**Background**

An operator flies one X-band radar satellite and wants a second to fly close beside it, so that both see the same ground at once and measure its height. The order is for one Earth observation radar satellite a year at most, with the tilting stand on which it is built and tested.

**Goals**

- Radar at 9.65 GHz in horizontal and vertical polarisation: 3 m detail along track, at least 3 m² of aperture, flat within 1.5 mm in use.
- Beam steered 20° each way across track. It looks 33.8° off the nadir to the right or left, and changes sides within 3 minutes, even with one actuator dead.
- Data sent down at 8.2 GHz while the radar works; timing pulses exchanged with the twin in any direction.
- 100 m/s of orbit correction, and 15 m/s more in fine steps.
- 800 W mean power on a 50 V bus.
- The stand holds the satellite anywhere from level to upright, and turns it all round its long axis.

**Constraints**

- Dawn-dusk orbit near 500 km, with the Sun always on one side. Electronics stay at 0 to 40 °C.
- At most 1,600 kg at launch, within 2,400 mm diameter and 5.7 m length.
- Launcher joint: 1194 clamp band, with a 1215 mm lip at 15° and a 1184.3 mm centring recess.
- Launch loads: 7.5 g along the body, 1 g across it.
- No single electrical or valve failure may end the mission.
- Hall floor takes anchors; a crane is available.
- Cost aim: 4 million euro for structure, mechanisms and stand together.
- The maker is a mid-sized space firm with machining, sheet metal, welding, bonding and clean assembly. Suppliers offer castings, forgings, composites, mouldings, printed parts, circuit boards and qualified space units.

# The design

## What the orbit decides

Strip detail along track is half the antenna's length, so 3 m allows up to 6 m. I take 4.8 m, which gives 2.4 m and fits the length limit unfolded.

The Sun stands about 90° from the nadir. With the radar facing 33.8° off the nadir, the Sun is 123.8° from the radar's normal. That angle picks the body's section.

| Choice | Taken | Weighed against | Why the other loses |
|---|---|---|---|
| Body | hexagon, 1378 mm across flats | square box | the box's nearest face is 33.8° off the Sun and loses 17% of the power; the hexagon's is 3.8° off |
| Radar antenna | fixed along one side | folding leaves | 4.8 m fits as it is; hinges add flatness errors |
| Solar array | fixed, 5.3 m² | turning wings | wings help mainly when looking left, and add drives and flexing |
| Structure | aluminium | carbon fibre | lay-up tools for one set a year work against the cost aim, and the mass limit leaves room |
| Data antenna | 3.3 m boom | on the Earth face | 0.8 m from the radar instead of 3.7 m, so about 13 dB more coupling |
| Stand tilt | self-locking screw jack | hydraulic cylinder | it needs oil in a clean hall, and valves to hold the load |

Aluminium has a price in flatness. A 10 K difference across the body bows it by 23×10⁻⁶ × 10 × 4800² / (8 × 1380) = 0.5 mm.

## Two polarisations in a 22 mm row

Steering by 20° without a second beam needs rows closer than 31.1 / (1 + sin 20°) = 23.2 mm. I use 32 rows at 22 mm in each of twelve panels, with 384 transmit and receive modules behind them.

Two plain guides don't fit that pitch if one shows its 20 mm broad wall to the front. So one guide is plain, 10 mm wide and 19.6 mm deep, and the other is ridged, 9 mm wide and 8 mm deep. A 0.5 mm slotted sheet closes both. The panels lie on peel shims, on folded frames with a rib beside each pair of bolts.

## Carrying it from a ring 1.2 m wide

Six longerons run the full length. Sandwich side panels carry the shear, and five sandwich bulkheads carry the equipment. Two 1.5 mm skins on 50 mm honeycomb weigh 11.6 kg/m² and are about 47 times as stiff as 8 mm plate, which weighs 21.6 kg/m².

Level on the stand, the fuelled body puts 1340 × 9.81 × 2.57 = 34 kN m on the launcher ring. The top rib then pulls with 2 × 34 / (6 × 0.57) = 20 kN. Each rib therefore has two M12 screws, one on each side of the ring's shell.

## Turning to the other side

Four reaction wheels stand 30° off the long axis, since roll needs most of their effort. A flywheel of about 0.026 kg m² at 3800 rpm (398 rad/s) stores 10 N m s.

With one wheel dead, an opposite pair gives 2 × 0.2 × cos 30° = 0.35 N m. Even if all 1340 kg sat 0.7 m from the axis (657 kg m²), 67.6° takes 95 s and 16 of the pair's 17 N m s. Torque rods unload the wheels.

## Two propellants

Hydrazine makes the large corrections: 78 kg at 220 s gives 2158 × ln(1340/1262) = 129 m/s. Nitrogen jets of 0.04 N make the fine ones.

The tank's domes are 3 mm thick on a 290 mm radius. At the 36 bar proof they carry 3.6 × 288.5 / (2 × 3) = 173 MPa. Welded aluminium yields near 110 MPa; titanium grade 2 yields at 275 MPa.

## A boom that opens once

A pin puller frees the boom, and a torsion spring swings it by 90° against a damper into a latch. The spring's rate is about 2.6 N m/rad. Wound by 130° when stowed and 40° when open, it gives 6 N m falling to 1.8 N m.

The boom may be 125 K from the body's temperature and grow 8.6 mm over 3 m, so its collar has 9 mm each way. The tip is canted by 26.2°, so that the antenna faces the nadir while the radar looks right.

## Heat out, power in

One radar chain, memory, oscillator and downlink give 200 + 60 + 6 + 120 = 386 W. Heat pipes take it to the ridged roof opposite the Earth face, where the Sun stands 82° off the bare slope's normal, but only 51° around one solstice. About 1.05 m² at emissivity 0.8 sheds that at 300 K.

Each array section floats on four bushes. At 110 K over the body a bush moves 472 × 23×10⁻⁶ × 110 = 1.2 mm, and its slot gives 1.5 mm.

## Tilting a load that hangs past its feet

With the body level, its centre is about 2.9 m from the trunnions: 38 kN m, or 69 kN on the jack's 0.55 m lever. Cradle and handling frame raise that to an estimated 83 kN, against a rated 100 kN. A satellite of 1510 kg would make it 92 kN. Upright, the satellite's 6.6 kN m on 0.29 m asks 23 kN.

The weight offsets part of the thrust, which leaves 35 to 40 kN on each pillow block, against a static rating of 166 kN. The worm slewing drive is rated for 130 kN m of tilting moment and sees about 40 kN m with the ground gear on. Its seat is milled separately and bedded on filled epoxy, so the welded table needs no milling.

## Making one set without moulds

| Pieces | Material | Process and what it asks |
|---|---|---|
| Panel and bulkhead skins, end decks | aluminium 6061-T6 | laser-cut flat; skins bonded to bought honeycomb |
| Longerons | aluminium 6061-T6 | sawn profile, drilled in a jig |
| Ribs, waveguide plates, tracker mounts | aluminium 6061-T6 | milled; rounded inner corners |
| Launcher ring | aluminium 6061-T6 | welded spool; the lip is on a separate milled ring |
| Antenna frames, radiators, brackets | aluminium 5052-H32 | laser-cut and folded |
| Tank | titanium grade 2 | spun domes butt-welded to a milled ring |
| Flywheels, wheel shafts | stainless steel 303 | turned |
| Boom spring | spring steel 301 | wound |
| Array standoffs | phenolic laminate | turned; slow the array's heat |
| Blankets and foils | PET film | cut flat, or set warm over a form |
| Stand | steel S355; trunnions and jack pins 42CrMo4 | sawn or flame-cut, welded; turned |
| Handling frame | aluminium 6061-T6 | sawn and welded |

Modules, solar cells, battery, radios, trackers, thrusters, bearings and drives are bought. Developing them for one satellite a year would break the cost aim.

## Wiring, closing and opening again

Cables and titanium lines run in the 47 mm gap between bulkheads and side panels. Each bay has a junction block.

The ring, ribs and longerons go on the stand first. Equipped bulkheads slide in from the front, rear one first. Then come the roof with its heat pipes, four sides, antenna, trackers and boom. The sky side closes last, once all leads but its own and the array's are tested. With the body upright and the array off, it is the way back in for service. The solar array and ground covers follow.

## Check against the brief

| Target | Verdict |
|---|---|
| 9.65 GHz, both polarisations | to be tested: each row has a guide for either, whose match and pattern must be measured on a first panel |
| 3 m detail; 3 m² | met: 2.4 m; 0.704 × 4.8 = 3.4 m² |
| Steering 20° | met: a second beam appears only at 24° |
| Flat within 1.5 mm | to be tested; a 30 K difference uses it all, so the difference in orbit must be worked out first |
| Change sides in 3 min | met: 95 s with one wheel dead |
| Data during imaging | to be tested looking right; missed looking left, where the data antenna points near the Earth's edge and takes are stored. Does the buyer accept that? If not, the same boom needs a second antenna, turned by 67.6° from the first. It turns its back less to the radar, so the coupling must be measured |
| Timing in any direction | to be tested, with six horns |
| 100 and 15 m/s | 100 met: 127 m/s, since the thrusters are canted by 10°. 15 not shown: 667 × ln(1340/1306) = 17 m/s at 68 s, but 15.2 m/s at 1510 kg, before any leftover gas. The satellite's mass must be summed by itself; near 1510 kg it needs larger bottles. The bottles hold some 34 kg of nitrogen, less than the 42 kg budgeted |
| 800 W mean | met looking right for most of the year: 33 A give 1150 W even with the bus at 35 V; missed looking left, 64° off the Sun: 14.5 A give 730 W at most, so the battery helps. The computers must turn the body back to the right for at least half of each orbit: (1150 + 14.5 × 35) / 2 = 829 W. Missed around one solstice even without looking left: up to a quarter of each orbit lies in the Earth's shadow, and the tilts of Earth and orbit put the Sun 23.4 + 7.4 = 31° off, so 33 × 0.75 × cos 31° = 21 A give 735 W at 35 V. The battery must then hold the bus above 800 / 21 = 38 V, which is to be checked with aged cells, and the time looking left must be shorter still |
| 0 to 40 °C | not shown; Sun, Earth and the platform's units add to the 386 W, and the antenna's modules draw 12 × 150 = 1800 W during a take. A heat balance must show whether the roof's blankets have to bare more radiator, and the antenna's bare front needs paint |
| 1,600 kg | met: 1340 kg budgeted. Satellite and ground gear add up 170 kg over estimate; all of it in the satellite would make 1510 kg |
| Envelope | met: 2.13 of 2.4 m diameter, 5.11 of 5.7 m long |
| Launcher joint | met as drawn: 1215 mm lip at 15°, 1184.3 mm recess |
| Launch loads | missed on paper, to be tested. The ring's weld is weakest: an estimated 65 MPa at 1 g across, from 20 kN at a rib. The 7.5 g add 16 kN on the pressed side, which scales that to about 118 MPa, against about 110 MPa at yield. The ring's spool must be turned from one 6061-T6 forging: without a weld it yields near 240 MPa, twice the 118, at a higher price. The lip stays a separate ring, since it covers the ribs' screws |
| No single failure | missed: boom release, battery, mass memory, the data trunk and most power trunks between bays, and the leads of the arming and battery plugs are single. The pin puller needs a second heating circuit, the battery two separate halves that can each carry a take, and the memory a spare, whose 18 kg the mass limit allows. The trunks and both plugs' leads need doubles. The boards' chips also need radiation tests |
| Stand's range | drawn for 0 to 90° and all round, but only with anchored feet. Level isn't shown: 92 kN is too near the jack's 100 kN for an estimate, and asks for a larger jack unless the mass sum brings it down. With the body level, the jack slopes at 30° and pushes the trunnions forward with 83 × cos 30° = 72 kN, 1.34 m up; each brace then lifts the base plate, 1.6 m behind them, with 72 × 1.34 / (2 × 1.6) = 30 kN. The anchors beside each brace must be sized for the 33 kN that go with 92 kN on the jack, and pull-tested |
| Cost | not costed; flat-cut skins, bought units and the absence of moulds serve it, but quotes must be added up before release |

On the ground the boom opens only with its hinge upright, since the spring can't lift its weight.

The model that follows still has none of the changes I ask for in the table. I hold back its release for the forged ring and the anchors, because people work under the satellite, for the second pin puller circuit, the divided battery, the spare memory and the doubled cables, for the antenna's paint, the mass sum, the heat balance and the quotes, and for the buyer's answer on data while looking left. The turn back to the right is programming and can come later.

design.py (build123d, millimetres) builds the pieces and their assembly, and ends with product, the parts list, where each made piece names the folder of its shop programs. Its other words: bodies: what moves as one, the first standing still; joins: how the copies of a body hold; joints: a tree, each at 0 in the pose drawn; stops: copies that meet at the end of a range; loops: pins that close a linkage; followers: pushed along until they touch; springs: their two ends; cables: drawn only; order: each copy with the way it comes from, and how far; show: about six seconds of the product at work; stands: false if it is held, hung or bolted down; mounted: what a wall, door or bench holds; yearly: how many are made in a year; spec: the ratings, loads, sizes and flows of such a product; drives: what moves each axis; tools: tool points with their payload. Part 1 of 5:

FILE: design.py
import math
from collections import defaultdict
from contextlib import contextmanager

from build123d import *

# The satellite's own frame: z forward from the rear deck, x away from the Sun, y within four degrees of the way to the Earth.
# Cap screws are class 12.9 and go in with thread locker
# An amber blanket is fifteen loose layers of aluminised polyester under polyimide, vented and earthed; it is drawn and cut as one sheet
# The silver foil is a single second-surface mirror film, which radiates the heat of what it is bonded to; its metal backing is left out

PITCH = {3: 0.5, 4: 0.7, 5: 0.8, 6: 1, 8: 1.25, 10: 1.5, 12: 1.75, 16: 2, 24: 3}  # ISO 261 coarse threads
CORE = {3: 2.5, 4: 3.3, 5: 4.2, 6: 5, 8: 6.8, 10: 8.5, 12: 10.2, 16: 14, 24: 21}
CLEAR = {3: 3.4, 4: 4.5, 5: 5.5, 6: 6.6, 8: 9, 10: 11, 12: 13.5, 16: 17.5}  # ISO 273 medium
COUNTERSINK, CLINCH_HOLE = 13.44, {5: 6.4, 6: 8.7}  # for an ISO 10642 M6 head, and for clinch nuts
WASHER_T, RING_WASHER_T = 1.6, 2.5  # ISO 7089 M6 and M12
PIN_FIT = 0.02  # holes for pressed m6 pins are reamed under by this

# Stand
TILT = 27  # of the long axis above the level
LEG_Y, COLUMN, COLUMN_WALL, COLUMN_L = 625, 120, 8, 1225
FOOT, FOOT_T, GUSSET_T = 200, 20, 12
CROSSBAR_Z, BRACE, BRACE_Z, BRACE_ANGLE, STRUT, STRUT_Z = 350, 100, 1135, 36, 50, 250
BLOCK_H, BLOCK_BOLTS, BLOCK_PIN, BLOCK_FOOT, BLOCK_RING = 70, (190, 72), 20, 25, 75  # with the body level each block bears 35 kN, and one dowel its side thrust
PIVOT_Z = 2 * FOOT_T + COLUMN_L + BLOCK_H
TRUNNION_D, TRUNNION_L, TRUNNION_HEAD, TRUNNION_BOLTS = 60, 155, 15, 42
JACK_FOOT, JACK_EYE = (-1000, 130), (580, 100)  # pin on the floor; pin in the cradle's frame
JACK_PIN, JACK_GAP, JACK_FLOOR, JACK_TUBE, JACK_ROD = 40, 76, 130, 1160, 1090  # 45 mm of stroke are spare at each end of the tilt

# Cradle, in its own frame: z along the satellite, x down and forward, origin on the trunnions
TABLE_X0, TABLE_X1, TABLE_W, TABLE_Z, TABLE_T, TABLE_BORE = -1040, 200, 1500, 130, 25, 300
CHEEK_T, BEAM_W, BEAM_H, BEAM_WALL, BEAM_SPAN = 25, 120, 200, 10, 600
LUG_CLAMPS, CHEEK_CLAMPS = [(-70, -80), (70, -80)], [(-300, 0), (110, 40)]  # tooling holes
ROLL_X, CRADLE_BACK = -505, -170
SLEW_H, SLEW_D, SLEW_RING_D, SLEW_FIXED_BOLTS, SLEW_OUTPUT_BOLTS, WORM_AT = 120, 660, 620, 205, 275, (370, 60)
SEAT, SEAT_T, SEAT_BOLTS = 690, 20, 600
ADAPTER_T, ADAPTER_BORE, PILOT = 50, 440, 3

# Body
LENGTH, BODY_R = 4800, 689  # BODY_R: axis to the outer skins
COLD, RADAR, EARTH, SUN, SKY, ROOF = FACES = range(0, 360, 60)
CORNERS = range(30, 390, 60)
PANEL_L, OUTER_T, CORE_T, INNER_T, CORE_W, INNER_W, SEAM = LENGTH / 2, 0.5, 25, 1.5, 700, 760, 2
INNER_R = BODY_R - OUTER_T - CORE_T - INNER_T
SIDE = 2 * BODY_R * math.tan(math.radians(30))
LONGERON_R, LONGERON_W = 740, 62
EDGE_T = 364  # screws along a panel's edges carry the body's shear; a panel comes off only with the body upright
END_ROWS, EDGE_PITCH = (25, 60, 95), 125
EDGE_ROWS = (*END_ROWS, *(PANEL_L / 2 + k * EDGE_PITCH for k in range(-8, 9)), *(PANEL_L - row for row in END_ROWS[::-1]))
EDGE_WALL, SPLICE, SPLICE_ROW, SPLICE_PITCH, ACCESS_D = 4, (660, 90, 2), 25, 100, 12
RAIL_T, RAIL_ROWS = 250, range(200, 2400, 400)  # two rows of inserts in every panel
HOLD_DOWN_Z, HINGE_Z, PAD, PAD_BOLTS = 1600, 4600, 150, 120
TRACKER_Z, TRACKER_FOOT_T, TRACKER_BOLTS = 3600, -100, 400
SENSOR_SPOT, AERIAL_SPOT, HORN_SPOT, LEAD_D, EAR_H, SOCKET_DROP = (-320, 220), (-320, 2120), (250, 785), 20, 8, 12
EARS = {"Coarse sensor": 70, "Laser reflector": 70, "S-band aerial": 60, "Navigation aerial": 100, "Umbilical plate": 70}  # a screw so far ahead of and behind the lead's hole
HARNESS_T, HARNESS_ROWS, HARNESS_D = 90, (1200, 2000), 40
DECK_R, DECK_T = 615, 8  # the harness runs between decks and panels
STATION = {"tank": 600, "wheel": 1300, "platform": 2100, "radar": 2960, "gas": 3850}
BULKHEAD_SKIN, BULKHEAD_CORE = 1.5, 50
BULKHEAD_T = BULKHEAD_CORE + 2 * BULKHEAD_SKIN
CLEAT, CLEAT_T, CLEAT_W, CLEAT_HOLES, CLEAT_ROWS = 100, 12, 60, (52, 82), (30, 80)
FITTING_L, FITTING_W, FITTING_FOOT, FITTING_BACK, FITTING_ROWS = 170, 60, 24, 17, (60, 105, 150)
RIB_L, RIB_ROWS = STATION["tank"] - DECK_T, (*FITTING_ROWS, 350, 540)  # ribs lead the ring's load out to the longerons
POD_R, POD_BOLTS, POD_CANT, POD_T = 670, 28, 10, 4
POD_YAW = 30  # diagonal thrusters are turned the same way, and roll the body with 0.12 N m a pair
RING_BOLTS, RING_H, RING_FLANGE_T, RING_R, RING_T, RING_OD, RING_BORE = 597, 170, 18, 575, 5, 1240, 1060
RIB_BOLTS, RIB_FOOT_L = (RING_BOLTS, 548), 210  # each rib has a screw outside the ring's shell and one inside
LIP_R, NECK_R, SPIGOT_R, LIP_T, LIP_ANGLE = 1215 / 2, 1194 / 2, 1184.3 / 2, 5.7, 15  # 1194 clamp-band launcher interface
SEPARATION_H, SEPARATION_BOLTS, BAND_BOLTS, BAND_GAP, BAND_LUG = 28, 550, 636, 24, 25
POST_H, POST_STUD = 90, 26

# Handling frame
HANDLING_R, HANDLING_W, HANDLING_H, HANDLING_PLATE_T, HANDLING_DISC, HUB_AF = 762, 60, 140, 12, 950, 120
HANDLING_GUSSET_T, STUB_D, STUB_H, STUB_R = 20, 40, 35, 445
HOIST_BLOCK, HOIST_PITCH, HOIST_THREAD = (70, 150, 220), 140, 24  # for M24 swivel hoist rings of 4 t, which are screwed in only for a lift

# Radar antenna
PANELS, PANEL_PITCH, ANTENNA_W, ANTENNA_R = 12, 400, 790, 870
GUIDE_T, GUIDE_RECESS, GUIDE_DEPTH, GUIDE_L, ROWS, ROW_PITCH = 25, 3, 19.6, 394.5, 32, 22
H_GUIDE, H_AT, V_GUIDE, V_AT, V_DEPTH, RIDGE_W, RIDGE_H = 10, -5.25, 9, 5.75, 8, 3, 6  # both guides cut off near 7.5 GHz
FEED_D, PROBE, H_FEED_AT, V_FEED_AT = 2.7, 1, H_AT - 3.5, V_AT + (V_GUIDE + RIDGE_W) / 4  # a probe in its hole is a line of 50 ohms
FEED_SLOT = (2 * (H_AT - H_FEED_AT), 2.5)  # lets the bent probe in; it lies along the current in the guide's floor, so it does not radiate
SLOTS, SLOT_PITCH, SLOT_W, SLOT_L, SLOT_SHEET_T, APERTURE = 16, 24.6, 2, 16.2, 0.5, 730  # half a guide wavelength apart at 9.65 GHz
SLOT_ARMS, SLOT_OFFSET = (4.2, 2.8), 0.5  # eight slots match their guide: from 9.5 to 9.8 GHz a half row radiates over 85% of what it is fed
SLOT_DOWELS, SLOT_DOWEL_HOLE = 358, 4.15
FRAME_L, FRAME_T, FRAME_LIP, FRAME_RIB_AT, SHIM_T = 4 * PANEL_PITCH, 3, 28, 18, 1
FRAME_H = ANTENNA_R - GUIDE_T - SHIM_T - BODY_R
MARGIN_T, PANEL_BOLTS, BANK_BOLTS, BANK_T, BANK_POST = 376, 260, (716, 180), 4, 12
CONTROL_BOARD, CONTROL_HOLES, CONTROL_AT, CONVERTER_AT = (130, 70), (120, 60), (-150, 85), (150, 85)
COVER_T, RAIL_W, RAIL_H = 1.5, 40, 20
RAIL_SPAN = PANEL_PITCH - SEAM - RAIL_W

# Blankets, radiators and sensors
FILM, TAPE, ROOF_H, RADIATOR_T, RADIATOR_LEG = 1, 0.1, 270, 2, 225
ROOF_ANGLE, ROOF_W = math.degrees(math.atan2(ROOF_H, SIDE / 2)), math.hypot(ROOF_H, SIDE / 2)
ROOF_SPOT, ROOF_ROWS, ROOF_AERIAL, RADIATOR_ROWS = 150, (1100, 1340, 1580), 1500, (200, 1000, 1400, 2200)
RIDGE_BARE, ROOF_BLANKET_W = 30, 235  # the white radiator shows along the ridge, and lies bare on the sky side
FOIL_FROM, FOIL_SEAM, FOIL_TO, HOOD_MOUTH, HOOD_H, HOOD_SLOPE = 1400, 3230, 4040, -122, 90, 40
DISC_AT, DISC_H, DISC_T, LARGE_DISC, SMALL_DISC = 30, 40, 1.5, 420, 330
DISC_Z = {LARGE_DISC: (1210, 2425), SMALL_DISC: (1945, 2905)}
DISC_POST_D, DISC_INSET = 22, 50  # a post at the middle and a ring of them so far inside the rim
DISC_RING = {LARGE_DISC: (4, 45), SMALL_DISC: (3, 0)}  # posts in the ring, and the angle of the first
RAMP_AT, RAMP_ANGLE, FAN, TRACKER_FEET = (140, 16), 15, (-30, 0, 30), (100, 44)
BENCH_FROM, BENCH_TO, BENCH_T, BENCH_ROWS, BRACKET_W = 100, 290, 15, (125, 205), 30
TRACKER, TRACKER_FROM, TRACKER_TO, BAFFLE_L, BAFFLE_D, BAFFLE_THREAD, CAP, CAP_L = 70, 160, 290, 145, 100, 42, 112, 50
HORN_R, JET_R, UMBILICAL_T, UMBILICAL_PITCH = 480, 250, 8, 40
HORN_THROAT, DOWNLINK_THROAT = 22, 26  # only the TE11 mode runs, from 8.0 to 10.4 GHz and from 6.8 to 8.8 GHz
HORN_L, FEED_L, FEED_FLOOR, FEED_STUD, PROBE_Z = 50, 75, 12, 8, 26  # the probe stands a quarter of a guide wavelength off the floor

# Heat pipes
HEAT_PIPE, HEAT_PIPE_BEND, HEAT_PIPE_FLANGE, HEAT_PIPE_FLANGE_T, SADDLE_W, SADDLE_H = 16, 50, 44, 2, 20, 9
HEAT_PIPE_AT, CONDENSER, EVAPORATOR = (-150, -35, 35, 150), (60, 1800), (320, 1380)  # across the roof; both lengths from the elbow
COOLED = {"platform": -1, "radar": 1}  # the way that a bulkhead's pipes run under the radiator
DECK_PIPE_ROWS, DECK_PIPE_L, DECK_PIPE_W = (-390, -270, -35, 35, 270, 390), 960, 30

# Solar array
ARRAY_W, ARRAY_L, ARRAY_CORE, ARRAY_Z, ARRAY_BOLTS, STANDOFF_H = 1500, 1170, 20, (1400, 2600, 3800), 800, 49
BUSH_D, BUSH_HEAD, BUSH_HEAD_T, BUSH_PLAY, ARRAY_GROWTH = 12, 18, 2, 0.2, 1.5  # a section floats on four bushes, and grows freely in the Sun
ARRAY_T = ARRAY_CORE + 2 * OUTER_T

# Reaction wheels
WHEEL_ANGLES, WHEEL_SKEW, WHEEL_R, WHEEL_SLOPE, WHEEL_BRACKET_W, WHEEL_BRACKET_T = (30, 120, 210, 300), 30, 190, 300, 260, 4
WHEEL_D, WHEEL_BORE, WHEEL_BASE_H, WHEEL_FLOOR, WHEEL_LUGS, WHEEL_SCREWS = 256, 226, 48, 12, 137, 123
BEARING_BORE, BEARING_D, BEARING_W, BEARING_RING, BALL, BEARING_Z = 15, 32, 9, 20.4, 4.76, (15, 92)  # 6002
BEARING_SEAT, JOURNAL = BEARING_D - 0.02, BEARING_BORE + 0.008  # N7 and k5
BONDED_SEAT = BEARING_D + 0.03  # a wheel's lower bearing slides in, and is fixed by retaining compound
FLOATING_SEAT = BEARING_D + 0.033  # F6, with a dry lubricant: the upper bearing still slides when the cover is 65 K colder
STATOR_D, STATOR_BORE, STATOR_L, STATOR_Z, ROTOR_BORE = 50, 35, 14, 32, 26
FLYWHEEL_D, FLYWHEEL_ID, FLYWHEEL_H, FLYWHEEL_WEB, FLYWHEEL_Z, HUB_SCREWS = 214, 166, 24, 6, 62, 17.5
WAVE_H, NUT_D, NUT_HEAD, COVER_ROOF, COVER_TOP, SEAL_R, NUT_SEAL_R, SEAL_DEPTH = 1.6, 33, 4, 8, 114, 116, 17, 1.6
DRIVER_D, DRIVER_HOLES, DRIVER_Z, SOCKET_Z, SOCKET_FLAT = 170, 76, 34, 30, 126
BOARD_T = 1.6

# Boom, in the hinge's frame: x the hinge axis, z out from the face
BOOM_L, BOOM_D, BOOM_WALL, BOOM_H, BOOM_SWING, DOWNLINK_L, SPIGOT_L = 3300, 60, 2, 80, 90, 145, 40
LOOK_ANGLE = 33.8  # from the radar's boresight to the nadir
TIP_L, TIP_BORE, TIP_CANT, FEED_FOOT, FEED_BOLTS = 45, 44, EARTH - RADAR - LOOK_ANGLE, 4, 23  # the cant turns the downlink antenna to the nadir
CHOKE_H, CHOKE_W, CHOKE_WALL = 37, 8, 2
CHOKES = ((8, 20), (16, 27), (3, 21), (17, 35), (17, 27))  # heights of each groove's floor and of the wall round it, from the middle outward
KNUCKLE, SOCKET_FROM, SOCKET_TO, HINGE_CHEEK_T, HINGE_BASE_T, HINGE_SHAFT, HINGE_SEAT = 70, 70, 130, 14, 8, BEARING_BORE, BEARING_W + 0.3
CHEEK_X, KNUCKLE_PIN_DEPTH = KNUCKLE / 2 + 1, 50
DRIVE_PIN, ANCHOR_PIN, LATCH_R, SWITCH_R, CHEEK_SCREWS, DAMPER_SCREWS = (-55, 25), (45, 25), 30, 27, (-20, 45), 50
SPRING_R, SPRING_WIRE, SPRING_PITCH, SPRING_TURNS, SPRING_X, SPRING_LEGS, SPRING_PRELOAD = 18, 4, 5, 8, 55, (52, 62), 130
SHAFT_PINS, RELEASE_H, RELEASE_STROKE, LATCH_STROKE, COLLAR_T, LUG_T = (-82, 104), 26, 40, 5, 16, 12
PULLER_L, ARBOR_D, ARBOR_FLANGE = 75, 30, (42, 3)  # lying on its arbor, the unwound spring is 2 mm clear of the latch

# Propulsion and electronics
TANK_R, TANK_T, GIRTH_T, TANK_BOLTS, PORT_D, PIPE_D, PIPE_BORE = 290, 3, 12, 320, 30, 6.35, 4.5
WELD_LIP, WELD_LAND, WELD_LIP_ROOT, WELD_LIP_FILLET = 19, 5, 6, 4  # the butt welds lie where the ring's bending has died away; 24 bar, proof 36
GIRTH_BORE, GIRTH_ROUND, CLAMP_T, CLAMP_BOLTS, MEMBRANE = 456, 2, 6, 258, 2
BEAD_R, BEAD_D, GROOVE, GROOVE_DEPTH = 244, 6, (241.5, 249), 4.8  # the diaphragm's bead is stretched on the groove's inner wall, and squeezed by 20%
BOTTLE_R, BOTTLE_Y, BOTTLE_BOLTS, SPOOL_D = 240, 310, 150, 36
CASE, CASE_H, CASE_BOLTS, CASE_BOSS, LID_T = (280, 200), 40, (260, 180), 12, 2
CASE_BOARD, CASE_HOLES, CASE_SOCKETS, CASE_SOCKET_Z = (170, 120), (150, 100), (-60, 0, 60), 27
STACKS = {  # x, y, turn and tiers: a nominal and a redundant one, or one for each section of the array
    "Power board": (-330, 20, 0, 2), "Computer board": (330, 20, 0, 2), "Regulator board": (-400, -235, 90, len(ARRAY_Z))}
ROD_D, ROD_L, ROD_H, SADDLE_SPAN, SADDLE_BOLTS, SADDLE_T = 36, 700, 28, 400, 64, 16
ROD_AT, WALL_ROD_AT = ((0, 0, 0), (520, 0, 90)), (180, 1950)  # two lie on the gas bulkhead, the third inside the front panel on the Sun side
UNIT_FOOT, SOCKET_PITCH, GAP_PAD = 8, 30, (130, 70, 2)
UNITS = {  # length, width, height, columns and rows of sockets, grams, finish, name as sold
    "Valve module": (200, 120, 90, (4, 3), 4200, "stainless steel", "hydrazine filter, two latch valves and transducer, titanium tube stubs, 28 V"),
    "Magnetometer": (110, 60, 45, (1, 1), 300, "aluminium", "three-axis fluxgate magnetometer 28 V 1 W"),
    "Inertial unit": (220, 180, 130, (1, 1), 4700, "black paint", "ring laser inertial unit 28 V 25 W"),
    "Battery": (560, 340, 260, (4, 1), 58000, "black paint", "lithium-ion battery 108 Ah 43 V with charge regulator, isolating relay, protection, thermistors and survival warming"),
    "Transponder": (220, 150, 110, (3, 1), 3200, "black paint", "S-band transponder with decoder for direct commands, 28 V 30 W"),
    "Link receiver": (180, 120, 70, (2, 1), 1500, "black paint", "S-band receiver for the twin's telemetry 28 V 6 W"),
    "Navigation receiver": (240, 140, 90, (4, 1), 4000, "black paint", "redundant dual-frequency GPS receiver 28 V 15 W"),
    "Radar electronics": (520, 320, 280, (9, 3), 45000, "black paint", "X-band chirp generator, receiver and digitiser 35 to 51 V 200 W"),
    "Mass memory": (300, 250, 230, (1, 1), 18000, "black paint", "solid-state memory 768 Gbit 28 V 60 W"),
    "Oscillator": (160, 100, 80, (1, 1), 1400, "gold", "heated quartz oscillator 59.938 MHz 28 V 6 W"),
    "Downlink transmitter": (300, 180, 120, (3, 1), 8000, "black paint", "X-band modulator and tube amplifier 300 Mbit/s 35 to 51 V 120 W"),
    "Gas regulator": (180, 100, 90, (3, 2), 2600, "stainless steel", "nitrogen latch valve, 2.8 bar regulator and transducer, titanium tube stubs, 28 V"),
    "Junction block": (320, 130, 40, (9, 4), 1800, "aluminium", "harness junction block with 36 keyed push-pull sockets and a fuse in each branch, 60 V 80 A"),
}
LAYOUT = {  # unit, x, y and turn on each bulkhead
    "tank": [("Junction block", -480, 0, 90), ("Valve module", 460, 0, 90), ("Magnetometer", 0, 480, 0), ("Magnetometer", 0, -480, 0)],
    "wheel": [("Junction block", -455, 120, 75), ("Inertial unit", 0, 0, 30)],
    "platform": [("Junction block", -400, 255, 0), ("Battery", 0, -300, 0), ("Transponder", -130, 430, 0), ("Transponder", 130, 430, 0),
                 ("Link receiver", 0, 20, 90), ("Navigation receiver", 0, 240, 0)],
    "radar": [("Junction block", -435, 250, 0), ("Radar electronics", 0, 330, 0), ("Radar electronics", 0, -330, 0), ("Mass memory", 0, 0, 0),
              ("Oscillator", -260, 0, 90), ("Oscillator", 260, 0, 90), ("Downlink transmitter", -460, 0, 90), ("Downlink transmitter", 460, 0, 90)],
    "gas": [("Junction block", 380, 235, 90), ("Gas regulator", -380, 230, 90), ("Gas regulator", -380, -230, 90)],
}
TERMINAL_BOX, TERMINAL_AT, EARTH_STUD = (240, 160, 120, (4, 1)), (-1580, 350), (-1580, 200)

UP, DOWN = (Align.CENTER, Align.CENTER, Align.MIN), (Align.CENTER, Align.CENTER, Align.MAX)


def sin(angle):
    return math.sin(math.radians(angle))


def cos(angle):
    return math.cos(math.radians(angle))


def tan(angle):
    return math.tan(math.radians(angle))


def circle_of(radius, count, start=0):
    return [(radius * cos(start + 360 * k / count), radius * sin(start + 360 * k / count)) for k in range(count)]


def corners_of(width, length):
    return [(x * width / 2, y * length / 2) for x in (-1, 1) for y in (-1, 1)]


def frame(origin, z, x=None):
    return Plane(origin=origin, x_dir=x, z_dir=z).location


def on_face(angle, across=0, along=0, out=0):
    """A place on a side of the body: x across it, y forward, z outward from the skin."""
    return Rot(0, 0, angle) * frame((BODY_R + out, across, along), (1, 0, 0), (0, 1, 0))


def through(d, points):
    with Locations(*points):
        Hole(d / 2)


def sunk(d, depth, places):
    with Locations(*places):
        Cylinder(d / 2, depth, align=DOWN, mode=Mode.SUBTRACT)


def drilled(d, depth, places):
    """Blind holes that end in the drill's point."""
    sunk(d, depth, places)
    with Locations(*[place * Pos(0, 0, -depth) for place in places]):
        Cone(0, d / 2, 0.3 * d, align=DOWN, mode=Mode.SUBTRACT)


def tapped(size, depth, places):
    """Blind threads, drilled three pitches deeper."""
    sunk(size, depth, places)
    sunk(CORE[size], depth + 3 * PITCH[size], places)


def outline(points, plane=Plane.XY, radius=0):
    with BuildSketch(plane) as sketch:
        Polygon(*points, align=None)
        if radius:
            fillet(sketch.vertices(), radius)
    face = sketch.sketch.face()
    return face if face.normal_at().dot(plane.z_dir) > 0 else -face


def half_section(points):
    """A turned piece's section, as (radius, z)."""
    return outline(points, Plane.XZ)


def box_section(width, height, wall, plane=Plane.XY):
    with BuildSketch(plane) as sketch:
        RectangleRounded(width, height, 2 * wall)
        RectangleRounded(width - 2 * wall, height - 2 * wall, wall, mode=Mode.SUBTRACT)
    return sketch.sketch


def folded_section(line, thickness, radius=None):
    """Sheet along a middle line of (x, z); its bends have an inner radius of 1.5 thicknesses unless another is given."""
    points = [Vector(p) for p in line]
    ways = [(b - a).normalized() for a, b in zip(points, points[1:])]
    turns = list(zip(points, [ways[0], *ways], [*ways, ways[-1]]))
    sides = [[p + Vector(-a.Y - b.Y, a.X + b.X) * (side * thickness / 2 / (1 + a.dot(b))) for p, a, b in turns] for side in (-1, 1)]
    with BuildSketch(Plane.XZ) as sketch:
        Polygon(*sides[0], *sides[1][::-1], align=None)
        for side, corners in zip((-1, 1), sides):
            for corner, (_, a, b) in list(zip(corners, turns))[1:-1]:
                outside = a.cross(b).Z * side < 0
                fillet(sketch.vertices().sort_by_distance(corner)[0], (radius or 1.5 * thickness) + thickness * outside)
    return sketch.sketch


# ---------------------------------------------------------------- stand and cradle

BRACE_L = (BRACE_Z - FOOT_T) / sin(BRACE_ANGLE)
STRUT_L = (BRACE_Z - STRUT_Z) / 2 / sin(BRACE_ANGLE) - BRACE / 2 / sin(2 * BRACE_ANGLE)
BLOCK_SCREWS, BLOCK_PINS = corners_of(*BLOCK_BOLTS), circle_of(BLOCK_BOLTS[0] / 2, 2)
BEAMS = [ROLL_X + side * BEAM_SPAN / 2 for side in (-1, 1)]
SLEW_FIXED_SCREWS = [(x, y) for x, y in circle_of(SLEW_FIXED_BOLTS, 24) if not 0 < abs(y) - JACK_GAP / 2 < CHEEK_T]  # the levers cover four places
SLEW_OUTPUT_SCREWS = circle_of(SLEW_OUTPUT_BOLTS, 24)
SEAT_SCREWS = corners_of(SEAT_BOLTS, SEAT_BOLTS)
SEAT_CLAMPS = corners_of(SEAT_BOLTS - 70, SEAT_BOLTS - 70)  # tooling holes
LIP = [(LIP_R, 0), (LIP_R, LIP_T), (NECK_R, LIP_T + (LIP_R - NECK_R) * tan(LIP_ANGLE))]
ADAPTER_LAND, RING_DOWEL = ADAPTER_T - PILOT, (0, SEPARATION_BOLTS)
GRUBS = [Rot(0, 0, turn) * frame((TRUNNION_D / 2 + 8, 0, 30), (1, 0, 0)) for turn in (30, 150)]


def unit_bolts(length, width):
    return corners_of(length - 20, width - 24)


def make_foot_plate():
    with BuildPart() as plate:
        with BuildSketch():
            RectangleRounded(FOOT, FOOT, 20)
        extrude(amount=FOOT_T)
        through(CLEAR[16], corners_of(FOOT - 46, FOOT - 46))  # floor anchors
    return plate.part


def make_base_plate():
    half = [(-1780, 720), (-1430, 720), (-1430, 200), (-800, 200)]
    with BuildPart() as plate:
        extrude(outline(half + [(x, -y) for x, y in half[::-1]], radius=30), FOOT_T)
        through(22, [(x, side * y) for x, y in ((-1735, 670), (-1735, 0), (-1475, 520), (-1200, 150), (-850, 150)) for side in (-1, 1)])
        through(6, [Vector(TERMINAL_AT) + p for p in unit_bolts(*TERMINAL_BOX[:2])] + [EARTH_STUD])
    return plate.part


def make_column():
    with BuildPart() as column:
        extrude(box_section(COLUMN, COLUMN, COLUMN_WALL), COLUMN_L)
    return column.part


def make_column_cap():
    with BuildPart() as cap:
        with BuildSketch():
            RectangleRounded(246, COLUMN + 20, 12)
        extrude(amount=FOOT_T)
        through(16, BLOCK_SCREWS)
        through(BLOCK_PIN - PIN_FIT, BLOCK_PINS[:1])
    return cap.part


def make_column_gusset():
    with BuildPart() as gusset:
        extrude(outline([(35, 580), (35, COLUMN_L - 15), (-250, COLUMN_L - 15), (-45, 580)], radius=10), GUSSET_T)
    return gusset.part


def make_crossbar():
    with BuildPart() as bar:
        extrude(box_section(BRACE, BRACE, 5), 2 * LEG_Y - COLUMN)
    return bar.part


def mitred_tube(width, height, wall, length, start, end):
    with BuildPart() as tube:
        extrude(box_section(width, height, wall, Plane.XY.offset(-width)), length + 2 * width)
        split(bisect_by=Plane((0, 0, 0), z_dir=(-sin(start), 0, cos(start))), keep=Keep.TOP)
        split(bisect_by=Plane((0, 0, length), z_dir=(-sin(end), 0, cos(end))), keep=Keep.BOTTOM)
    return tube.part


BRACE_CUT = (BRACE, BRACE, 5, BRACE_L, -BRACE_ANGLE, 90 - BRACE_ANGLE)
STRUT_CUT = (STRUT, STRUT, 4, STRUT_L, BRACE_ANGLE, 2 * BRACE_ANGLE - 90)


def make_brace():
    return mitred_tube(*BRACE_CUT)


def make_strut():
    return mitred_tube(*STRUT_CUT)


def make_jack_lug():
    height = JACK_FOOT[1] - FOOT_T
    with BuildPart() as lug:
        extrude(outline([(-130, -height), (130, -height), (35, 55), (-35, 55)]), CHEEK_T)
        fillet(lug.edges().filter_by(Axis.Z).group_by(Axis.Y)[-1], 40)
        through(JACK_PIN, [(0, 0)])
        through(CLEAR[6], LUG_CLAMPS)
    return lug.part


def make_jack_pin():
    r, length = (JACK_PIN - 0.25) / 2, JACK_GAP + 2 * CHEEK_T - 0.2
    with BuildPart() as pin:
        revolve(half_section([(0, 8), (26, 8), (27, 7), (27, 0), (r, 0), (r, 2 - length), (r - 1, -length), (0, -length)]))
        tapped(10, 18, [frame((0, 0, -length), (0, 0, -1))])
    return pin.part


def make_pin_keeper():
    with BuildPart() as keeper:
        Cylinder(27, 5, align=UP)
        through(CLEAR[10], [(0, 0)])
    return keeper.part


def make_jack_case():
    with BuildPart() as case:
        with Locations((0, 0, -45)):
            Box(90, JACK_GAP - 1, 155, align=UP)
        revolve(half_section([(0, 110), (70, 110), (70, 300), (55, 300), (55, JACK_TUBE), (35.05, JACK_TUBE), (35.05, JACK_FLOOR), (0, JACK_FLOOR)]))
        with Locations(frame((0, 50, 220), (0, 1, 0))):  # worm gear and brake motor
            Cylinder(45, 70, align=UP)
            with Locations((0, 0, 70)):
                Cylinder(70, 230, align=UP)
        with Locations(frame((0, -50, 220), (0, -1, 0))):  # absolute encoder and geared limit switches on the worm shaft
            Cylinder(40, 120, align=UP)
        through(JACK_PIN, [Rot(90, 0, 0)])
    return case.part


def make_jack_rod():
    with BuildPart() as rod:
        Cylinder(45, JACK_GAP - 1, rotation=(90, 0, 0))
        Cylinder(28, 125, align=DOWN)
        with Locations((0, 0, -125)):
            Cylinder(35, JACK_ROD - 125, align=DOWN)
        through(JACK_PIN, [Rot(90, 0, 0)])
    return rod.part


def make_pillow_block():
    with BuildPart() as block:
        with BuildSketch():
            Circle(68)
            with Locations((0, -30)):
                Rectangle(136, 60)
        extrude(amount=22.5, both=True)
        with BuildSketch(Plane.XZ.offset(BLOCK_H)):
            RectangleRounded(240, 116, 12)
            for d, points in ((CLEAR[16], BLOCK_SCREWS), (BLOCK_PIN, BLOCK_PINS)):
                with Locations(*points):
                    Circle(d / 2, mode=Mode.SUBTRACT)
        extrude(amount=-BLOCK_FOOT)
        through(BLOCK_RING + 0.1, [(0, 0)])
    return block.part


def make_pillow_block_ring():
    with BuildPart() as ring:
        revolve(half_section([(TRUNNION_D / 2, -25.4), (BLOCK_RING / 2, -25.4), (BLOCK_RING / 2, 39.7), (TRUNNION_D / 2, 39.7)]))
        sunk(10, 12, GRUBS)
    return ring.part


def make_trunnion():
    r = (TRUNNION_D - 0.03) / 2
    with BuildPart() as trunnion:
        revolve(half_section([(0, TRUNNION_HEAD), (54, TRUNNION_HEAD), (55, TRUNNION_HEAD - 1), (55, 0), (r, 0), (r, 2 - TRUNNION_L), (r - 1, -TRUNNION_L), (0, -TRUNNION_L)]))
        through(CLEAR[10], circle_of(TRUNNION_BOLTS, 4))
    return trunnion.part


def make_cradle_cheek():
    with BuildPart() as cheek:
        extrude(outline([(TABLE_X1, TABLE_Z), (TABLE_X0, TABLE_Z), (TABLE_X0, -60), (TABLE_X0 + 50, -110), (-100, CRADLE_BACK), (80, -130), (TABLE_X1, 40)]), CHEEK_T)
        through(TRUNNION_D, [(0, 0)])
        through(10, circle_of(TRUNNION_BOLTS, 4))
        through(CLEAR[6], CHEEK_CLAMPS)
    return cheek.part


def make_table():
    with BuildPart() as table:
        extrude(outline([(TABLE_X0, -TABLE_W / 2), (TABLE_X1, -TABLE_W / 2), (TABLE_X1, TABLE_W / 2), (TABLE_X0, TABLE_W / 2)], radius=10), TABLE_T)
        with Locations((ROLL_X, 0)):
            through(TABLE_BORE, [(0, 0)])
            through(CLEAR[16], SLEW_FIXED_SCREWS)
            through(12, SEAT_SCREWS)
    return table.part


def make_slewing_seat():
    """Seats and centres the slewing drive. It is bedded on steel-filled epoxy, which takes up what welding has warped the table."""
    with BuildPart() as seat:
        with BuildSketch():
            RectangleRounded(SEAT, SEAT, 45)
        extrude(amount=SEAT_T)
        for d, points in ((TABLE_BORE, [(0, 0)]), (CLEAR[16], SLEW_FIXED_SCREWS), (CLEAR[12], SEAT_SCREWS), (CLEAR[6], SEAT_CLAMPS)):
            through(d, points)
        sunk(SLEW_D + 0.2, PILOT, [(0, 0, SEAT_T)])
    return seat.part


def make_table_beam():
    with BuildPart() as beam:
        extrude(box_section(BEAM_W, BEAM_H, BEAM_WALL), TABLE_W - 2 * CHEEK_T)
    return beam.part


def make_tilt_lever():
    """Straddles both beams, and is welded round them and along the table."""
    tail, (x, z), back = BEAMS[0] - BEAM_W, JACK_EYE, TABLE_Z - BEAM_H
    with BuildPart() as lever:
        extrude(outline([(tail, back - 40), (BEAMS[1] - BEAM_W, CRADLE_BACK), (0, CRADLE_BACK), (x + 55, z - 45), (x + 55, z + 55),
                         (TABLE_X1 + 20, TABLE_Z), (tail, TABLE_Z)]), CHEEK_T)
        fillet(lever.edges().filter_by(Axis.Z).group_by(Axis.X)[-1], 45)
        with BuildSketch():
            with Locations(*[(beam, back) for beam in BEAMS]):
                RectangleRounded(BEAM_W + 1, 2 * BEAM_H, 2 * BEAM_WALL, align=(Align.CENTER, Align.MIN))
        extrude(amount=CHEEK_T, mode=Mode.SUBTRACT)
        through(JACK_PIN, [JACK_EYE])
    return lever.part


def make_slewing_drive():
    with BuildPart() as drive:
        revolve(half_section([(170, 0), (SLEW_D / 2, 0), (SLEW_D / 2, 70), (230, 70), (230, SLEW_H - 8), (170, SLEW_H - 8)]))
        with Locations(frame((WORM_AT[0], -220, WORM_AT[1]), (0, 1, 0))):  # worm housing, absolute encoder and motor
            Cylinder(48, 440, align=UP)
            Cylinder(30, 70, align=DOWN)
            with Locations((0, 0, 440)):
                Cylinder(54, 300, align=UP)
        sunk(16, 36, [(x, y, 36) for x, y in circle_of(SLEW_FIXED_BOLTS, 24)])
    return drive.part


def make_slewing_ring():
    with BuildPart() as ring:
        revolve(half_section([(230.05, 70.1), (SLEW_RING_D / 2, 70.1), (SLEW_RING_D / 2, SLEW_H), (230.05, SLEW_H)]))
        sunk(16, 36, [(x, y, SLEW_H) for x, y in SLEW_OUTPUT_SCREWS])
    return ring.part


def hexagon(apothem, radius=10):
    return outline(circle_of(apothem / cos(30), 6, 30), radius=radius)


def make_adapter_plate():
    """The launcher's side of the interface: a centring spigot and a lip for the clamp band."""
    bore, seat, spigot = ADAPTER_BORE / 2, SLEW_RING_D / 2 + 0.1, SPIGOT_R - 0.15
    with BuildPart() as plate:
        revolve(half_section([(bore, PILOT), (seat, PILOT), (seat, 0), (NECK_R, 0), *[(r, ADAPTER_LAND - z) for r, z in LIP[::-1]],
                              (spigot, ADAPTER_LAND), (spigot, ADAPTER_T - 1), (spigot - 1, ADAPTER_T), (bore, ADAPTER_T)]))
        through(CLEAR[16], SLEW_OUTPUT_SCREWS)
        through(10 - PIN_FIT, [RING_DOWEL])
    return plate.part


def make_clamp_band():
    """One half. Its groove wedges both lips together."""
    vee = [(r, LIP_T + (LIP_R - r) * tan(LIP_ANGLE)) for r in (LIP_R + 1.5, NECK_R + 2)]
    half = [*vee, (NECK_R + 2, 15), (LIP_R + 10, 15)]
    with BuildPart() as band:
        revolve(half_section(half + [(r, -z) for r, z in half[::-1]]), revolution_arc=180)
        split(bisect_by=Plane.XZ.offset(-BAND_GAP / 2), keep=Keep.BOTTOM)
        for side, d in ((1, CLEAR[12]), (-1, 12)):
            lug = frame((side * BAND_BOLTS, BAND_GAP / 2 + BAND_LUG, 0), (0, 1, 0), (side, 0, 0))
            with Locations(lug * Pos(-4, 0)):
                Box(40, 30, BAND_LUG, align=DOWN)
            sunk(d, BAND_LUG, [lug])
    return band.part


# ---------------------------------------------------------------- handling frame

HANDLING_MID = HANDLING_R - HANDLING_W / 2
HANDLING_CUT = (HANDLING_W, HANDLING_H, 4, 2 * HANDLING_MID * tan(30), -30, 30)
HALF_BEAM_CUT = (*HANDLING_CUT[:3], (HANDLING_CUT[3] - HOIST_BLOCK[2]) / 2, -30, 0)


def make_handling_beam():
    return mitred_tube(*HANDLING_CUT)


def make_handling_half_beam():
    return mitred_tube(*HALF_BEAM_CUT)


def make_hoist_block():
    """A solid node for one leg of the sling, between two half beams and a spoke. It stands proud of them for their fillet welds."""
    with BuildPart() as block:
        Box(*HOIST_BLOCK)
        tapped(HOIST_THREAD, 2 * HOIST_THREAD, [frame((HOIST_BLOCK[0] / 2, 0, side * HOIST_PITCH / 2), (1, 0, 0)) for side in (-1, 1)])
    return block.part


def make_handling_spoke():
    with BuildPart() as spoke:
        extrude(box_section(*HANDLING_CUT[:3]), HANDLING_MID - HOIST_BLOCK[0] / 2 - HUB_AF / 2)
    return spoke.part


def make_handling_gusset():
    """Reaches under both walls of the two beams at a corner."""
    tip = (HANDLING_R - 6) / cos(30) - RING_BOLTS
    half = [(-35, 40), (tip - 150 * tan(30), 150)]
    with BuildPart() as gusset:
        extrude(outline([*half, (tip, 0), *[(x, -y) for x, y in half[::-1]]], radius=15), HANDLING_GUSSET_T)
        through(CLEAR[12], [(0, 0)])
    return gusset.part


def make_handling_stub():
    with BuildPart() as stub:
        Cylinder(STUB_D / 2, STUB_H, align=UP)
    return stub.part


def make_handling_disc():
    with BuildPart() as disc:
        Cylinder(HANDLING_DISC / 2, HANDLING_PLATE_T, align=UP)
        through(CLEAR[12], [(0, 0)])
    return disc.part


def make_handling_pin():
    with BuildPart() as pin:
        revolve(half_section([(0, 0), (35, 0), (35, 20), (18, 30), (18, 130), (13, 135), (0, 135)]))
        tapped(12, 22, [Rot(180, 0, 0)])
    return pin.part


def stud(size, length, pitch):
    """Section of a male thread below z = 0, from its chamfered tip to the relief at its shoulder."""
    r, root = size / 2, size / 2 - 0.8 * pitch
    return [(root, -length), (r, 0.8 * pitch - length), (r, -2 * pitch), (root, -2 * pitch), (root, 0)]


def make_lifting_post():
    with BuildPart() as post:
        revolve(half_section([(0, -POST_STUD), *stud(12, POST_STUD, PITCH[12]), (22, 0), (22, POST_H - 1), (21, POST_H), (0, POST_H)]))
        tapped(12, POST_STUD, [(0, 0, POST_H)])
        through(10, [frame((0, 0, POST_H / 2), (1, 0, 0))])  # for a tommy bar
    return post.part


# ---------------------------------------------------------------- structure

def pad_bolts(along):
    return [(x, along % PANEL_L + y) for x, y in corners_of(PAD_BOLTS, PAD_BOLTS)]


def disc_posts(d):
    return [(0, 0), *circle_of(d / 2 - DISC_INSET, *DISC_RING[d])]


def ears(name, spot=(0, 0)):
    return [(spot[0], spot[1] + side * EARS[name]) for side in (-1, 1)]


HORNS = [Rot(0, 0, angle) * Pos(HORN_R, 0) * Rot(0, 0, 180) for angle in (COLD, EARTH, SKY)]
HORN_BOLTS, HORN_LEAD = ((15, -24), (15, 24)), (50, 50)
*HORN_POSTS, HORN_HOLE = [(HORN_SPOT[0] - y, HORN_SPOT[1] + x) for x, y in (*HORN_BOLTS, HORN_LEAD)]
UMBILICAL_SPOT = (HARNESS_T, HARNESS_ROWS[0])
DISC_POSTS = [(DISC_AT + x, z + y) for d, rows in DISC_Z.items() for z in rows for x, y in disc_posts(d)]
INSERTS = [*((side * RAIL_T, row) for side in (-1, 1) for row in RAIL_ROWS), *pad_bolts(HOLD_DOWN_Z), *pad_bolts(HINGE_Z), *HORN_POSTS,
           *ears("Coarse sensor", SENSOR_SPOT), *ears("S-band aerial", AERIAL_SPOT), *ears("Umbilical plate", UMBILICAL_SPOT),
           *((TRACKER_FOOT_T, TRACKER_Z - PANEL_L + side * TRACKER_BOLTS / 2) for side in (-1, 1)),
           *((x, z % PANEL_L) for x, z in DISC_POSTS)]
ROD_INSERTS = [(WALL_ROD_AT[0] + x, WALL_ROD_AT[1] + y) for x, y in corners_of(SADDLE_BOLTS, SADDLE_SPAN)]
TRACKER_DOWELS = [(RAIL_T - 30, side * TRACKER_BOLTS / 2) for side in (-1, 1)]
DOWEL_BUSHES = [(x, TRACKER_Z - PANEL_L + y) for x, y in TRACKER_DOWELS]
EDGE_SCREWS = [(side * EDGE_T, row) for side in (-1, 1) for row in EDGE_ROWS]
SPLICE_SCREWS = [(k * SPLICE_PITCH, SPLICE_ROW) for k in range(-3, 4)]
JETS, JET_BOLTS = [Rot(0, 0, angle) * Pos(JET_R, 0) for angle in (30, 210)], circle_of(35, 2, 90)
DECK_SENSOR = Rot(0, 0, 30)
RING_SCREWS = [at for radius in RIB_BOLTS for at in circle_of(radius, 6, 30)]


def panel_layer(width, thickness, holes, set_back=2):
    """At the cable holes the skins stand back from the core's smooth bushes. The slots pass heat pipes on the roof, and vent the body elsewhere."""
    with BuildPart() as layer:
        with BuildSketch():
            with Locations((0, PANEL_L / 2)):
                Rectangle(width, PANEL_L - SEAM)
            for size, points in (*holes, (HARNESS_D + 2 * set_back, [(HARNESS_T, row) for row in HARNESS_ROWS]),
                                 (LEAD_D + 2 * set_back, [SENSOR_SPOT, AERIAL_SPOT, HORN_HOLE])):
                with Locations(*points):
                    Circle(size / 2, mode=Mode.SUBTRACT)
            with Locations(*[(x, STATION[bay] % PANEL_L - HEAT_PIPE / 2) for bay in COOLED for x in HEAT_PIPE_AT]):
                RectangleRounded(HEAT_PIPE_FLANGE + 6, HEAT_PIPE + 6, 3, mode=Mode.SUBTRACT)
        extrude(amount=thickness)
    return layer.part


def make_rear_inner_skin():
    return panel_layer(INNER_W, INNER_T, [(CLEAR[5], EDGE_SCREWS)])


def make_front_inner_skin():
    return panel_layer(INNER_W, INNER_T, [(CLEAR[5], EDGE_SCREWS + SPLICE_SCREWS), (CLEAR[6], ROD_INSERTS)])


def make_panel_core():
    return panel_layer(CORE_W, CORE_T, [(6, INSERTS + ROD_INSERTS + DOWEL_BUSHES), (ACCESS_D, SPLICE_SCREWS)], 0)


def make_outer_skin():
    return panel_layer(CORE_W + 2 * EDGE_WALL, OUTER_T, [(CLEAR[6], INSERTS + DOWEL_BUSHES), (ACCESS_D, SPLICE_SCREWS)])


def angle_section(leg, wall):
    return outline([(0, 0), (leg, 0), (leg, wall), (wall, wall), (wall, leg), (0, leg)])


def make_edge_angle():
    """Closes a panel's long edge: one leg is bonded to the core and the outer skin, the other along the inner skin, under the screws."""
    with BuildPart() as angle:
        extrude(angle_section(CORE_T, EDGE_WALL), (PANEL_L - SEAM) / 2, both=True)
        sunk(CLEAR[5], EDGE_WALL, [frame((EDGE_T - CORE_W / 2, 0, row - PANEL_L / 2), (0, -1, 0)) for row in EDGE_ROWS])
    return angle.part


def make_splice_strip():
    """Carries the shear across the seam: it is bonded inside a rear panel, and the front panel's inner skin is screwed to it."""
    with BuildPart() as strip:
        with BuildSketch():
            RectangleRounded(*SPLICE[:2], 5)
        extrude(amount=-SPLICE[2])
        through(CLINCH_HOLE[5], SPLICE_SCREWS)
    return strip.part


LONGERON_TIP = INNER_R / cos(30) - LONGERON_R
LONGERON_EDGE = LONGERON_TIP - LONGERON_W / 2 * tan(30)
LONGERON = [(0, -LONGERON_W / 2), (LONGERON_EDGE, -LONGERON_W / 2), (LONGERON_TIP, 0), (LONGERON_EDGE, LONGERON_W / 2), (0, LONGERON_W / 2)]


def make_longeron():
    rows = [DECK_T + row for row in RIB_ROWS] + [LENGTH - DECK_T - row for row in FITTING_ROWS]
    rows += [z - row for bay, z in STATION.items() if bay != "tank" for row in CLEAT_ROWS]
    with BuildPart() as longeron:
        extrude(outline(LONGERON), LENGTH)
        tapped(8, 15, [frame((0, 0, z), (-1, 0, 0)) for z in rows])
        tapped(5, 12, [Pos(-LONGERON_R, 0) * on_face(-30 * side, side * EDGE_T, start + row, INNER_R - BODY_R)
                        for side in (-1, 1) for start in (0, PANEL_L) for row in EDGE_ROWS])
    return longeron.part


def fitting(length, foot, web, rows, bolts, head=0):
    """Lies on its web: x inward from the longeron, y up from the deck. A head carries a bulkhead."""
    shoulder = [(head, length - FITTING_FOOT), (head, length)] if head else [(FITTING_BACK, length)]
    with BuildPart() as part:
        extrude(outline([(0, 0), (foot, 0), (foot, FITTING_FOOT), *shoulder, (0, length)]), FITTING_W / 2, both=True)
        with BuildSketch(Plane.XY.offset(web - FITTING_W / 2)):
            with Locations((FITTING_BACK, FITTING_FOOT)):
                RectangleRounded(2 * foot, length - 2 * FITTING_FOOT if head else 2 * length, 12, align=Align.MIN)
        extrude(amount=FITTING_W, mode=Mode.SUBTRACT)
        sunk(CLEAR[8], FITTING_BACK, [frame((0, row, 0), (-1, 0, 0)) for row in rows])
        sunk(12, FITTING_FOOT, [frame((LONGERON_R - radius, 0, 0), (0, -1, 0)) for radius in bolts])
        if head:
            sunk(10, FITTING_FOOT, [frame((CLEAT_HOLES[0], length, 0), (0, 1, 0))])
            tapped(8, 15, [frame((LONGERON_R - POD_R, 0, side * POD_BOLTS / 2), (0, -1, 0)) for side in (-1, 1)])
    return part.part


def make_corner_fitting():
    return fitting(FITTING_L, FITTING_L, 10, FITTING_ROWS, [RING_BOLTS])


def make_rear_rib():
    return fitting(RIB_L, RIB_FOOT_L, 16, RIB_ROWS, RIB_BOLTS, 80)


def make_cleat():
    with BuildPart() as cleat:
        extrude(angle_section(CLEAT, CLEAT_T), CLEAT_W / 2, both=True)
        sunk(CLEAR[8], CLEAT_T, [frame((0, row, 0), (-1, 0, 0)) for row in CLEAT_ROWS])
        sunk(8, CLEAT_T, [frame((x, 0, 0), (0, -1, 0)) for x in CLEAT_HOLES])
    return cleat.part


def make_end_deck():
    with BuildPart() as deck:
        extrude(hexagon(DECK_R), -DECK_T)
        through(CLEAR[12], RING_SCREWS)
        through(CLEAR[8], [Rot(0, 0, angle) * Pos(POD_R, side * POD_BOLTS / 2) for angle in CORNERS for side in (-1, 1)])
        through(5, [jet * Pos(*p) for jet in JETS for p in JET_BOLTS])
        through(6, [horn * Pos(*p) for horn in HORNS for p in HORN_BOLTS] + [DECK_SENSOR * Pos(*p) for p in ears("Coarse sensor")])
        through(24, [*JETS, *(horn * Pos(*HORN_LEAD) for horn in HORNS), DECK_SENSOR])
    return deck.part


def unit_places(bay):
    return [(name, Pos(x, y) * Rot(0, 0, turn)) for name, x, y, turn in LAYOUT[bay]]


WHEEL_RISE = WHEEL_SLOPE * sin(WHEEL_SKEW)
WHEEL_CREST = WHEEL_RISE * tan(WHEEL_SKEW)
WHEEL_SPAN = WHEEL_SLOPE / cos(WHEEL_SKEW)
WHEEL_LINE = [(x, z + WHEEL_BRACKET_T / 2) for x, z in ((-35, 0), (0, 0), (WHEEL_CREST, WHEEL_RISE), (WHEEL_SPAN, 0), (WHEEL_SPAN + 45, 0))]
WHEEL_SEAT = Pos((WHEEL_CREST + WHEEL_SPAN) / 2, 0, (WHEEL_RISE + WHEEL_BRACKET_T) / 2) * Rot(0, WHEEL_SKEW, 0) * Pos(0, 0, WHEEL_BRACKET_T / 2)
WHEEL_FEET = [(x, y) for x in (-24, WHEEL_SPAN + 32) for y in (-115, 115)]
WHEEL_BRACKETS = [Rot(0, 0, angle) * Pos(WHEEL_R, 0) for angle in WHEEL_ANGLES]
RODS = [Pos(x, y) * Rot(0, 0, turn) for x, y, turn in ROD_AT]
BOTTLE_SCREWS = [(x, y + side * BOTTLE_Y) for side in (-1, 1) for x, y in circle_of(BOTTLE_BOLTS, 4, 45)]

TIERS = {board: [Pos(x, y, level * CASE_H) * Rot(0, 0, turn) for level in range(tiers)] for board, (x, y, turn, tiers) in STACKS.items()}
BAY_BOLTS = {
    "tank": [Pos(*p) for p in circle_of(TANK_BOLTS, 8)],
    "wheel": [place * Pos(*p) for place in WHEEL_BRACKETS for p in WHEEL_FEET],
    "platform": [tiers[0] * Pos(*p) for tiers in TIERS.values() for p in corners_of(*CASE_BOLTS)],
    "radar": [],
    "gas": [rod * Pos(*p) for rod in RODS for p in corners_of(SADDLE_SPAN, SADDLE_BOLTS)],
}


def pipe_top(across):
    """Height of a heat pipe's saddle over the roof panel."""
    return ROOF_H - RADIATOR_T / cos(ROOF_ANGLE) - abs(across) * tan(ROOF_ANGLE) - SADDLE_H


EVAPORATOR_HOLES = [((-1) ** k * 15, -z) for k, z in enumerate(range(EVAPORATOR[0] + 30, EVAPORATOR[1], 100))]
EVAPORATOR_SPOTS = [(Rot(0, 0, ROOF) * Pos(BODY_R + pipe_top(at) + z, at + x)).position for at in HEAT_PIPE_AT for x, z in EVAPORATOR_HOLES]


def equipment_inserts(bay):
    places = BAY_BOLTS[bay] + [place * Pos(*p) for name, place in unit_places(bay) for p in unit_bolts(*UNITS[name][:2])]
    return [(place.position.X, place.position.Y) for place in places]


def evaporator_inserts(bay):
    """The heat pipes' flanges are screwed on wherever the core has room for an insert."""
    taken = equipment_inserts(bay)
    return [(p.X, p.Y) for p in EVAPORATOR_SPOTS if bay in COOLED and min(abs(p.Y - row) for row in DECK_PIPE_ROWS) > DECK_PIPE_W / 2 + 8
            and min(math.dist((p.X, p.Y), other) for other in taken) > 20]


def corner_bolts(bay):
    """Size and places of the screws into the rear ribs or the cleats."""
    size, holes = (10, CLEAT_HOLES[:1]) if bay == "tank" else (8, CLEAT_HOLES)
    return size, [p for x in holes for p in circle_of(LONGERON_R - x, 6, 30)]


def bulkhead_layer(bay, thickness, insert_d, pipes=False, spool_d=CLEAR[6]):
    size, corners = corner_bolts(bay)
    holes = [(CLEAR[size], corners), (insert_d, equipment_inserts(bay) + evaporator_inserts(bay))]
    holes += {"tank": [(2 * TANK_R + 20, [(0, 0)])], "gas": [(spool_d, BOTTLE_SCREWS)]}.get(bay, [])
    with BuildPart() as layer:
        with BuildSketch():
            add(hexagon(DECK_R))
            for d, points in holes:
                with Locations(*points):
                    Circle(d / 2, mode=Mode.SUBTRACT)
            if pipes:
                with Locations(*[(0, row) for row in DECK_PIPE_ROWS]):
                    Rectangle(DECK_PIPE_L + 1, DECK_PIPE_W + 0.4, mode=Mode.SUBTRACT)
                    with GridLocations(DECK_PIPE_L / 6, 1, 5, 1):  # wells for the foaming adhesive
                        Rectangle(20, DECK_PIPE_W + 4, mode=Mode.SUBTRACT)
        extrude(amount=-thickness)
    return layer.part


def make_bulkhead_core(bay):
    return bulkhead_layer(bay, BULKHEAD_CORE, 6, bay in COOLED, SPOOL_D + 0.2)


def make_bottle_spool():
    """Potted in the core and bonded to both skins, it bears the preload of a bottle's screw."""
    with BuildPart() as spool:
        Cylinder(SPOOL_D / 2, BULKHEAD_CORE, align=UP)
        chamfer(spool.edges().filter_by(GeomType.CIRCLE), 0.5)
        through(CLEAR[6], [(0, 0)])
    return spool.part


def make_tank_bulkhead_skin():
    return bulkhead_layer("tank", BULKHEAD_SKIN, CLEAR[6])


def make_wheel_bulkhead_skin():
    return bulkhead_layer("wheel", BULKHEAD_SKIN, CLEAR[6])


def make_platform_bulkhead_skin():
    return bulkhead_layer("platform", BULKHEAD_SKIN, CLEAR[6])


def make_radar_bulkhead_skin():
    return bulkhead_layer("radar", BULKHEAD_SKIN, CLEAR[6])


def make_gas_bulkhead_skin():
    return bulkhead_layer("gas", BULKHEAD_SKIN, CLEAR[6])


def make_deck_heat_pipe():
    """Lies in a bulkhead's core, with a flange on each skin."""
    with BuildPart() as pipe:
        Box(DECK_PIPE_L, 14, BULKHEAD_CORE)
        with Locations(*[(0, 0, side * (BULKHEAD_CORE - HEAT_PIPE_FLANGE_T) / 2) for side in (-1, 1)]):
            Box(DECK_PIPE_L, DECK_PIPE_W, HEAT_PIPE_FLANGE_T)
    return pipe.part


def make_heat_pipe(sense):
    """Its flanged leg lies under a bulkhead; the other runs forward (sense 1) or aft under the radiator."""
    half = HEAT_PIPE / 2
    with BuildPart() as pipe:
        section = folded_section([(-half, -EVAPORATOR[1]), (-half, -half), (sense * CONDENSER[1], -half)], HEAT_PIPE, HEAT_PIPE_BEND - half)
        extrude(Rot(0, 0, 90) * section, half, both=True)
        with Locations((0, 0, -EVAPORATOR[1])):
            Box(HEAT_PIPE_FLANGE, HEAT_PIPE_FLANGE_T, EVAPORATOR[1] - EVAPORATOR[0], align=(Align.CENTER, Align.MAX, Align.MIN))
        sunk(CLEAR[6], HEAT_PIPE_FLANGE_T, [frame((x, 0, z), (0, 1, 0)) for x, z in EVAPORATOR_HOLES])
    return pipe.part


SADDLE_RISE = SADDLE_W / 2 * tan(ROOF_ANGLE)
PIPE_SADDLE = [(-SADDLE_W / 2, 0), (SADDLE_W / 2, 0), (SADDLE_W / 2, SADDLE_H - SADDLE_RISE), (-SADDLE_W / 2, SADDLE_H + SADDLE_RISE)]


def make_pipe_saddle():
    with BuildPart() as saddle:
        extrude(outline(PIPE_SADDLE), (CONDENSER[1] - CONDENSER[0]) / 2, both=True)
    return saddle.part


SHELL_H = RING_H - SEPARATION_H - 2 * RING_FLANGE_T
SEPARATION_SCREWS, SWITCH_SPOTS, SEPARATION_SEAT = circle_of(SEPARATION_BOLTS, 24, 7.5), circle_of(SEPARATION_BOLTS, 3, 60), 15


def make_ring_flange():  # the launcher ring is a welded spool with a milled ring screwed on, not turned from one forging
    with BuildPart() as flange:
        Cylinder(RING_OD / 2, RING_FLANGE_T, align=UP)
        through(RING_BORE, [(0, 0)])
        through(CLEAR[12], RING_SCREWS)  # in the aft flange they pass the driver
        through(10, SEPARATION_SCREWS + SWITCH_SPOTS)
    return flange.part


def make_separation_ring():
    """The separation plane is z = 0. The launcher's springs push on the floor of the centring recess."""
    bore, recess = RING_BORE / 2, PILOT + 1
    with BuildPart() as lip_ring:
        revolve(half_section([(bore, recess), (SPIGOT_R, recess), (SPIGOT_R, 0), *LIP, (NECK_R, SEPARATION_H), (bore, SEPARATION_H)]))
        through(CLEAR[10], SEPARATION_SCREWS + SWITCH_SPOTS)
        sunk(18, SEPARATION_SEAT, [(x, y, SEPARATION_SEAT) for x, y in SEPARATION_SCREWS])
        through(10.5, [RING_DOWEL])
    return lip_ring.part


def make_separation_switch():
    tip = PILOT - SEPARATION_H - RING_FLANGE_T
    with BuildPart() as switch:
        revolve(half_section([(0, tip), (2, tip), (2, tip + 3), (5, tip + 3), (5, 0), (8, 0), (8, 22), (0, 22)]))
    return switch.part


def make_ring_shell():
    with BuildPart() as shell:
        revolve(half_section([(RING_R - RING_T, 0), (RING_R, 0), (RING_R, SHELL_H), (RING_R - RING_T, SHELL_H)]), revolution_arc=180)
    return shell.part


# ---------------------------------------------------------------- radar antenna

FRAME_SIDE = ANTENNA_W / 2 - FILM
FRAME_HALF = [(FRAME_SIDE - FRAME_T / 2, FRAME_T / 2), (FRAME_SIDE - FRAME_T / 2, FRAME_H - FRAME_T / 2), (FRAME_SIDE - FRAME_LIP, FRAME_H - FRAME_T / 2)]
FRAME_LINE = [(-x, z) for x, z in FRAME_HALF[::-1]] + FRAME_HALF
FRAME_ROWS = [(k - 1.5) * PANEL_PITCH for k in range(4)]
FRAME_BOLTS = [(side * RAIL_T, row) for side in (-1, 1) for row in FRAME_ROWS]
ROW_X = [(k - (ROWS - 1) / 2) * ROW_PITCH for k in range(ROWS)]
SLOT_Y = [(k - (SLOTS - 1) / 2) * SLOT_PITCH for k in range(SLOTS)]
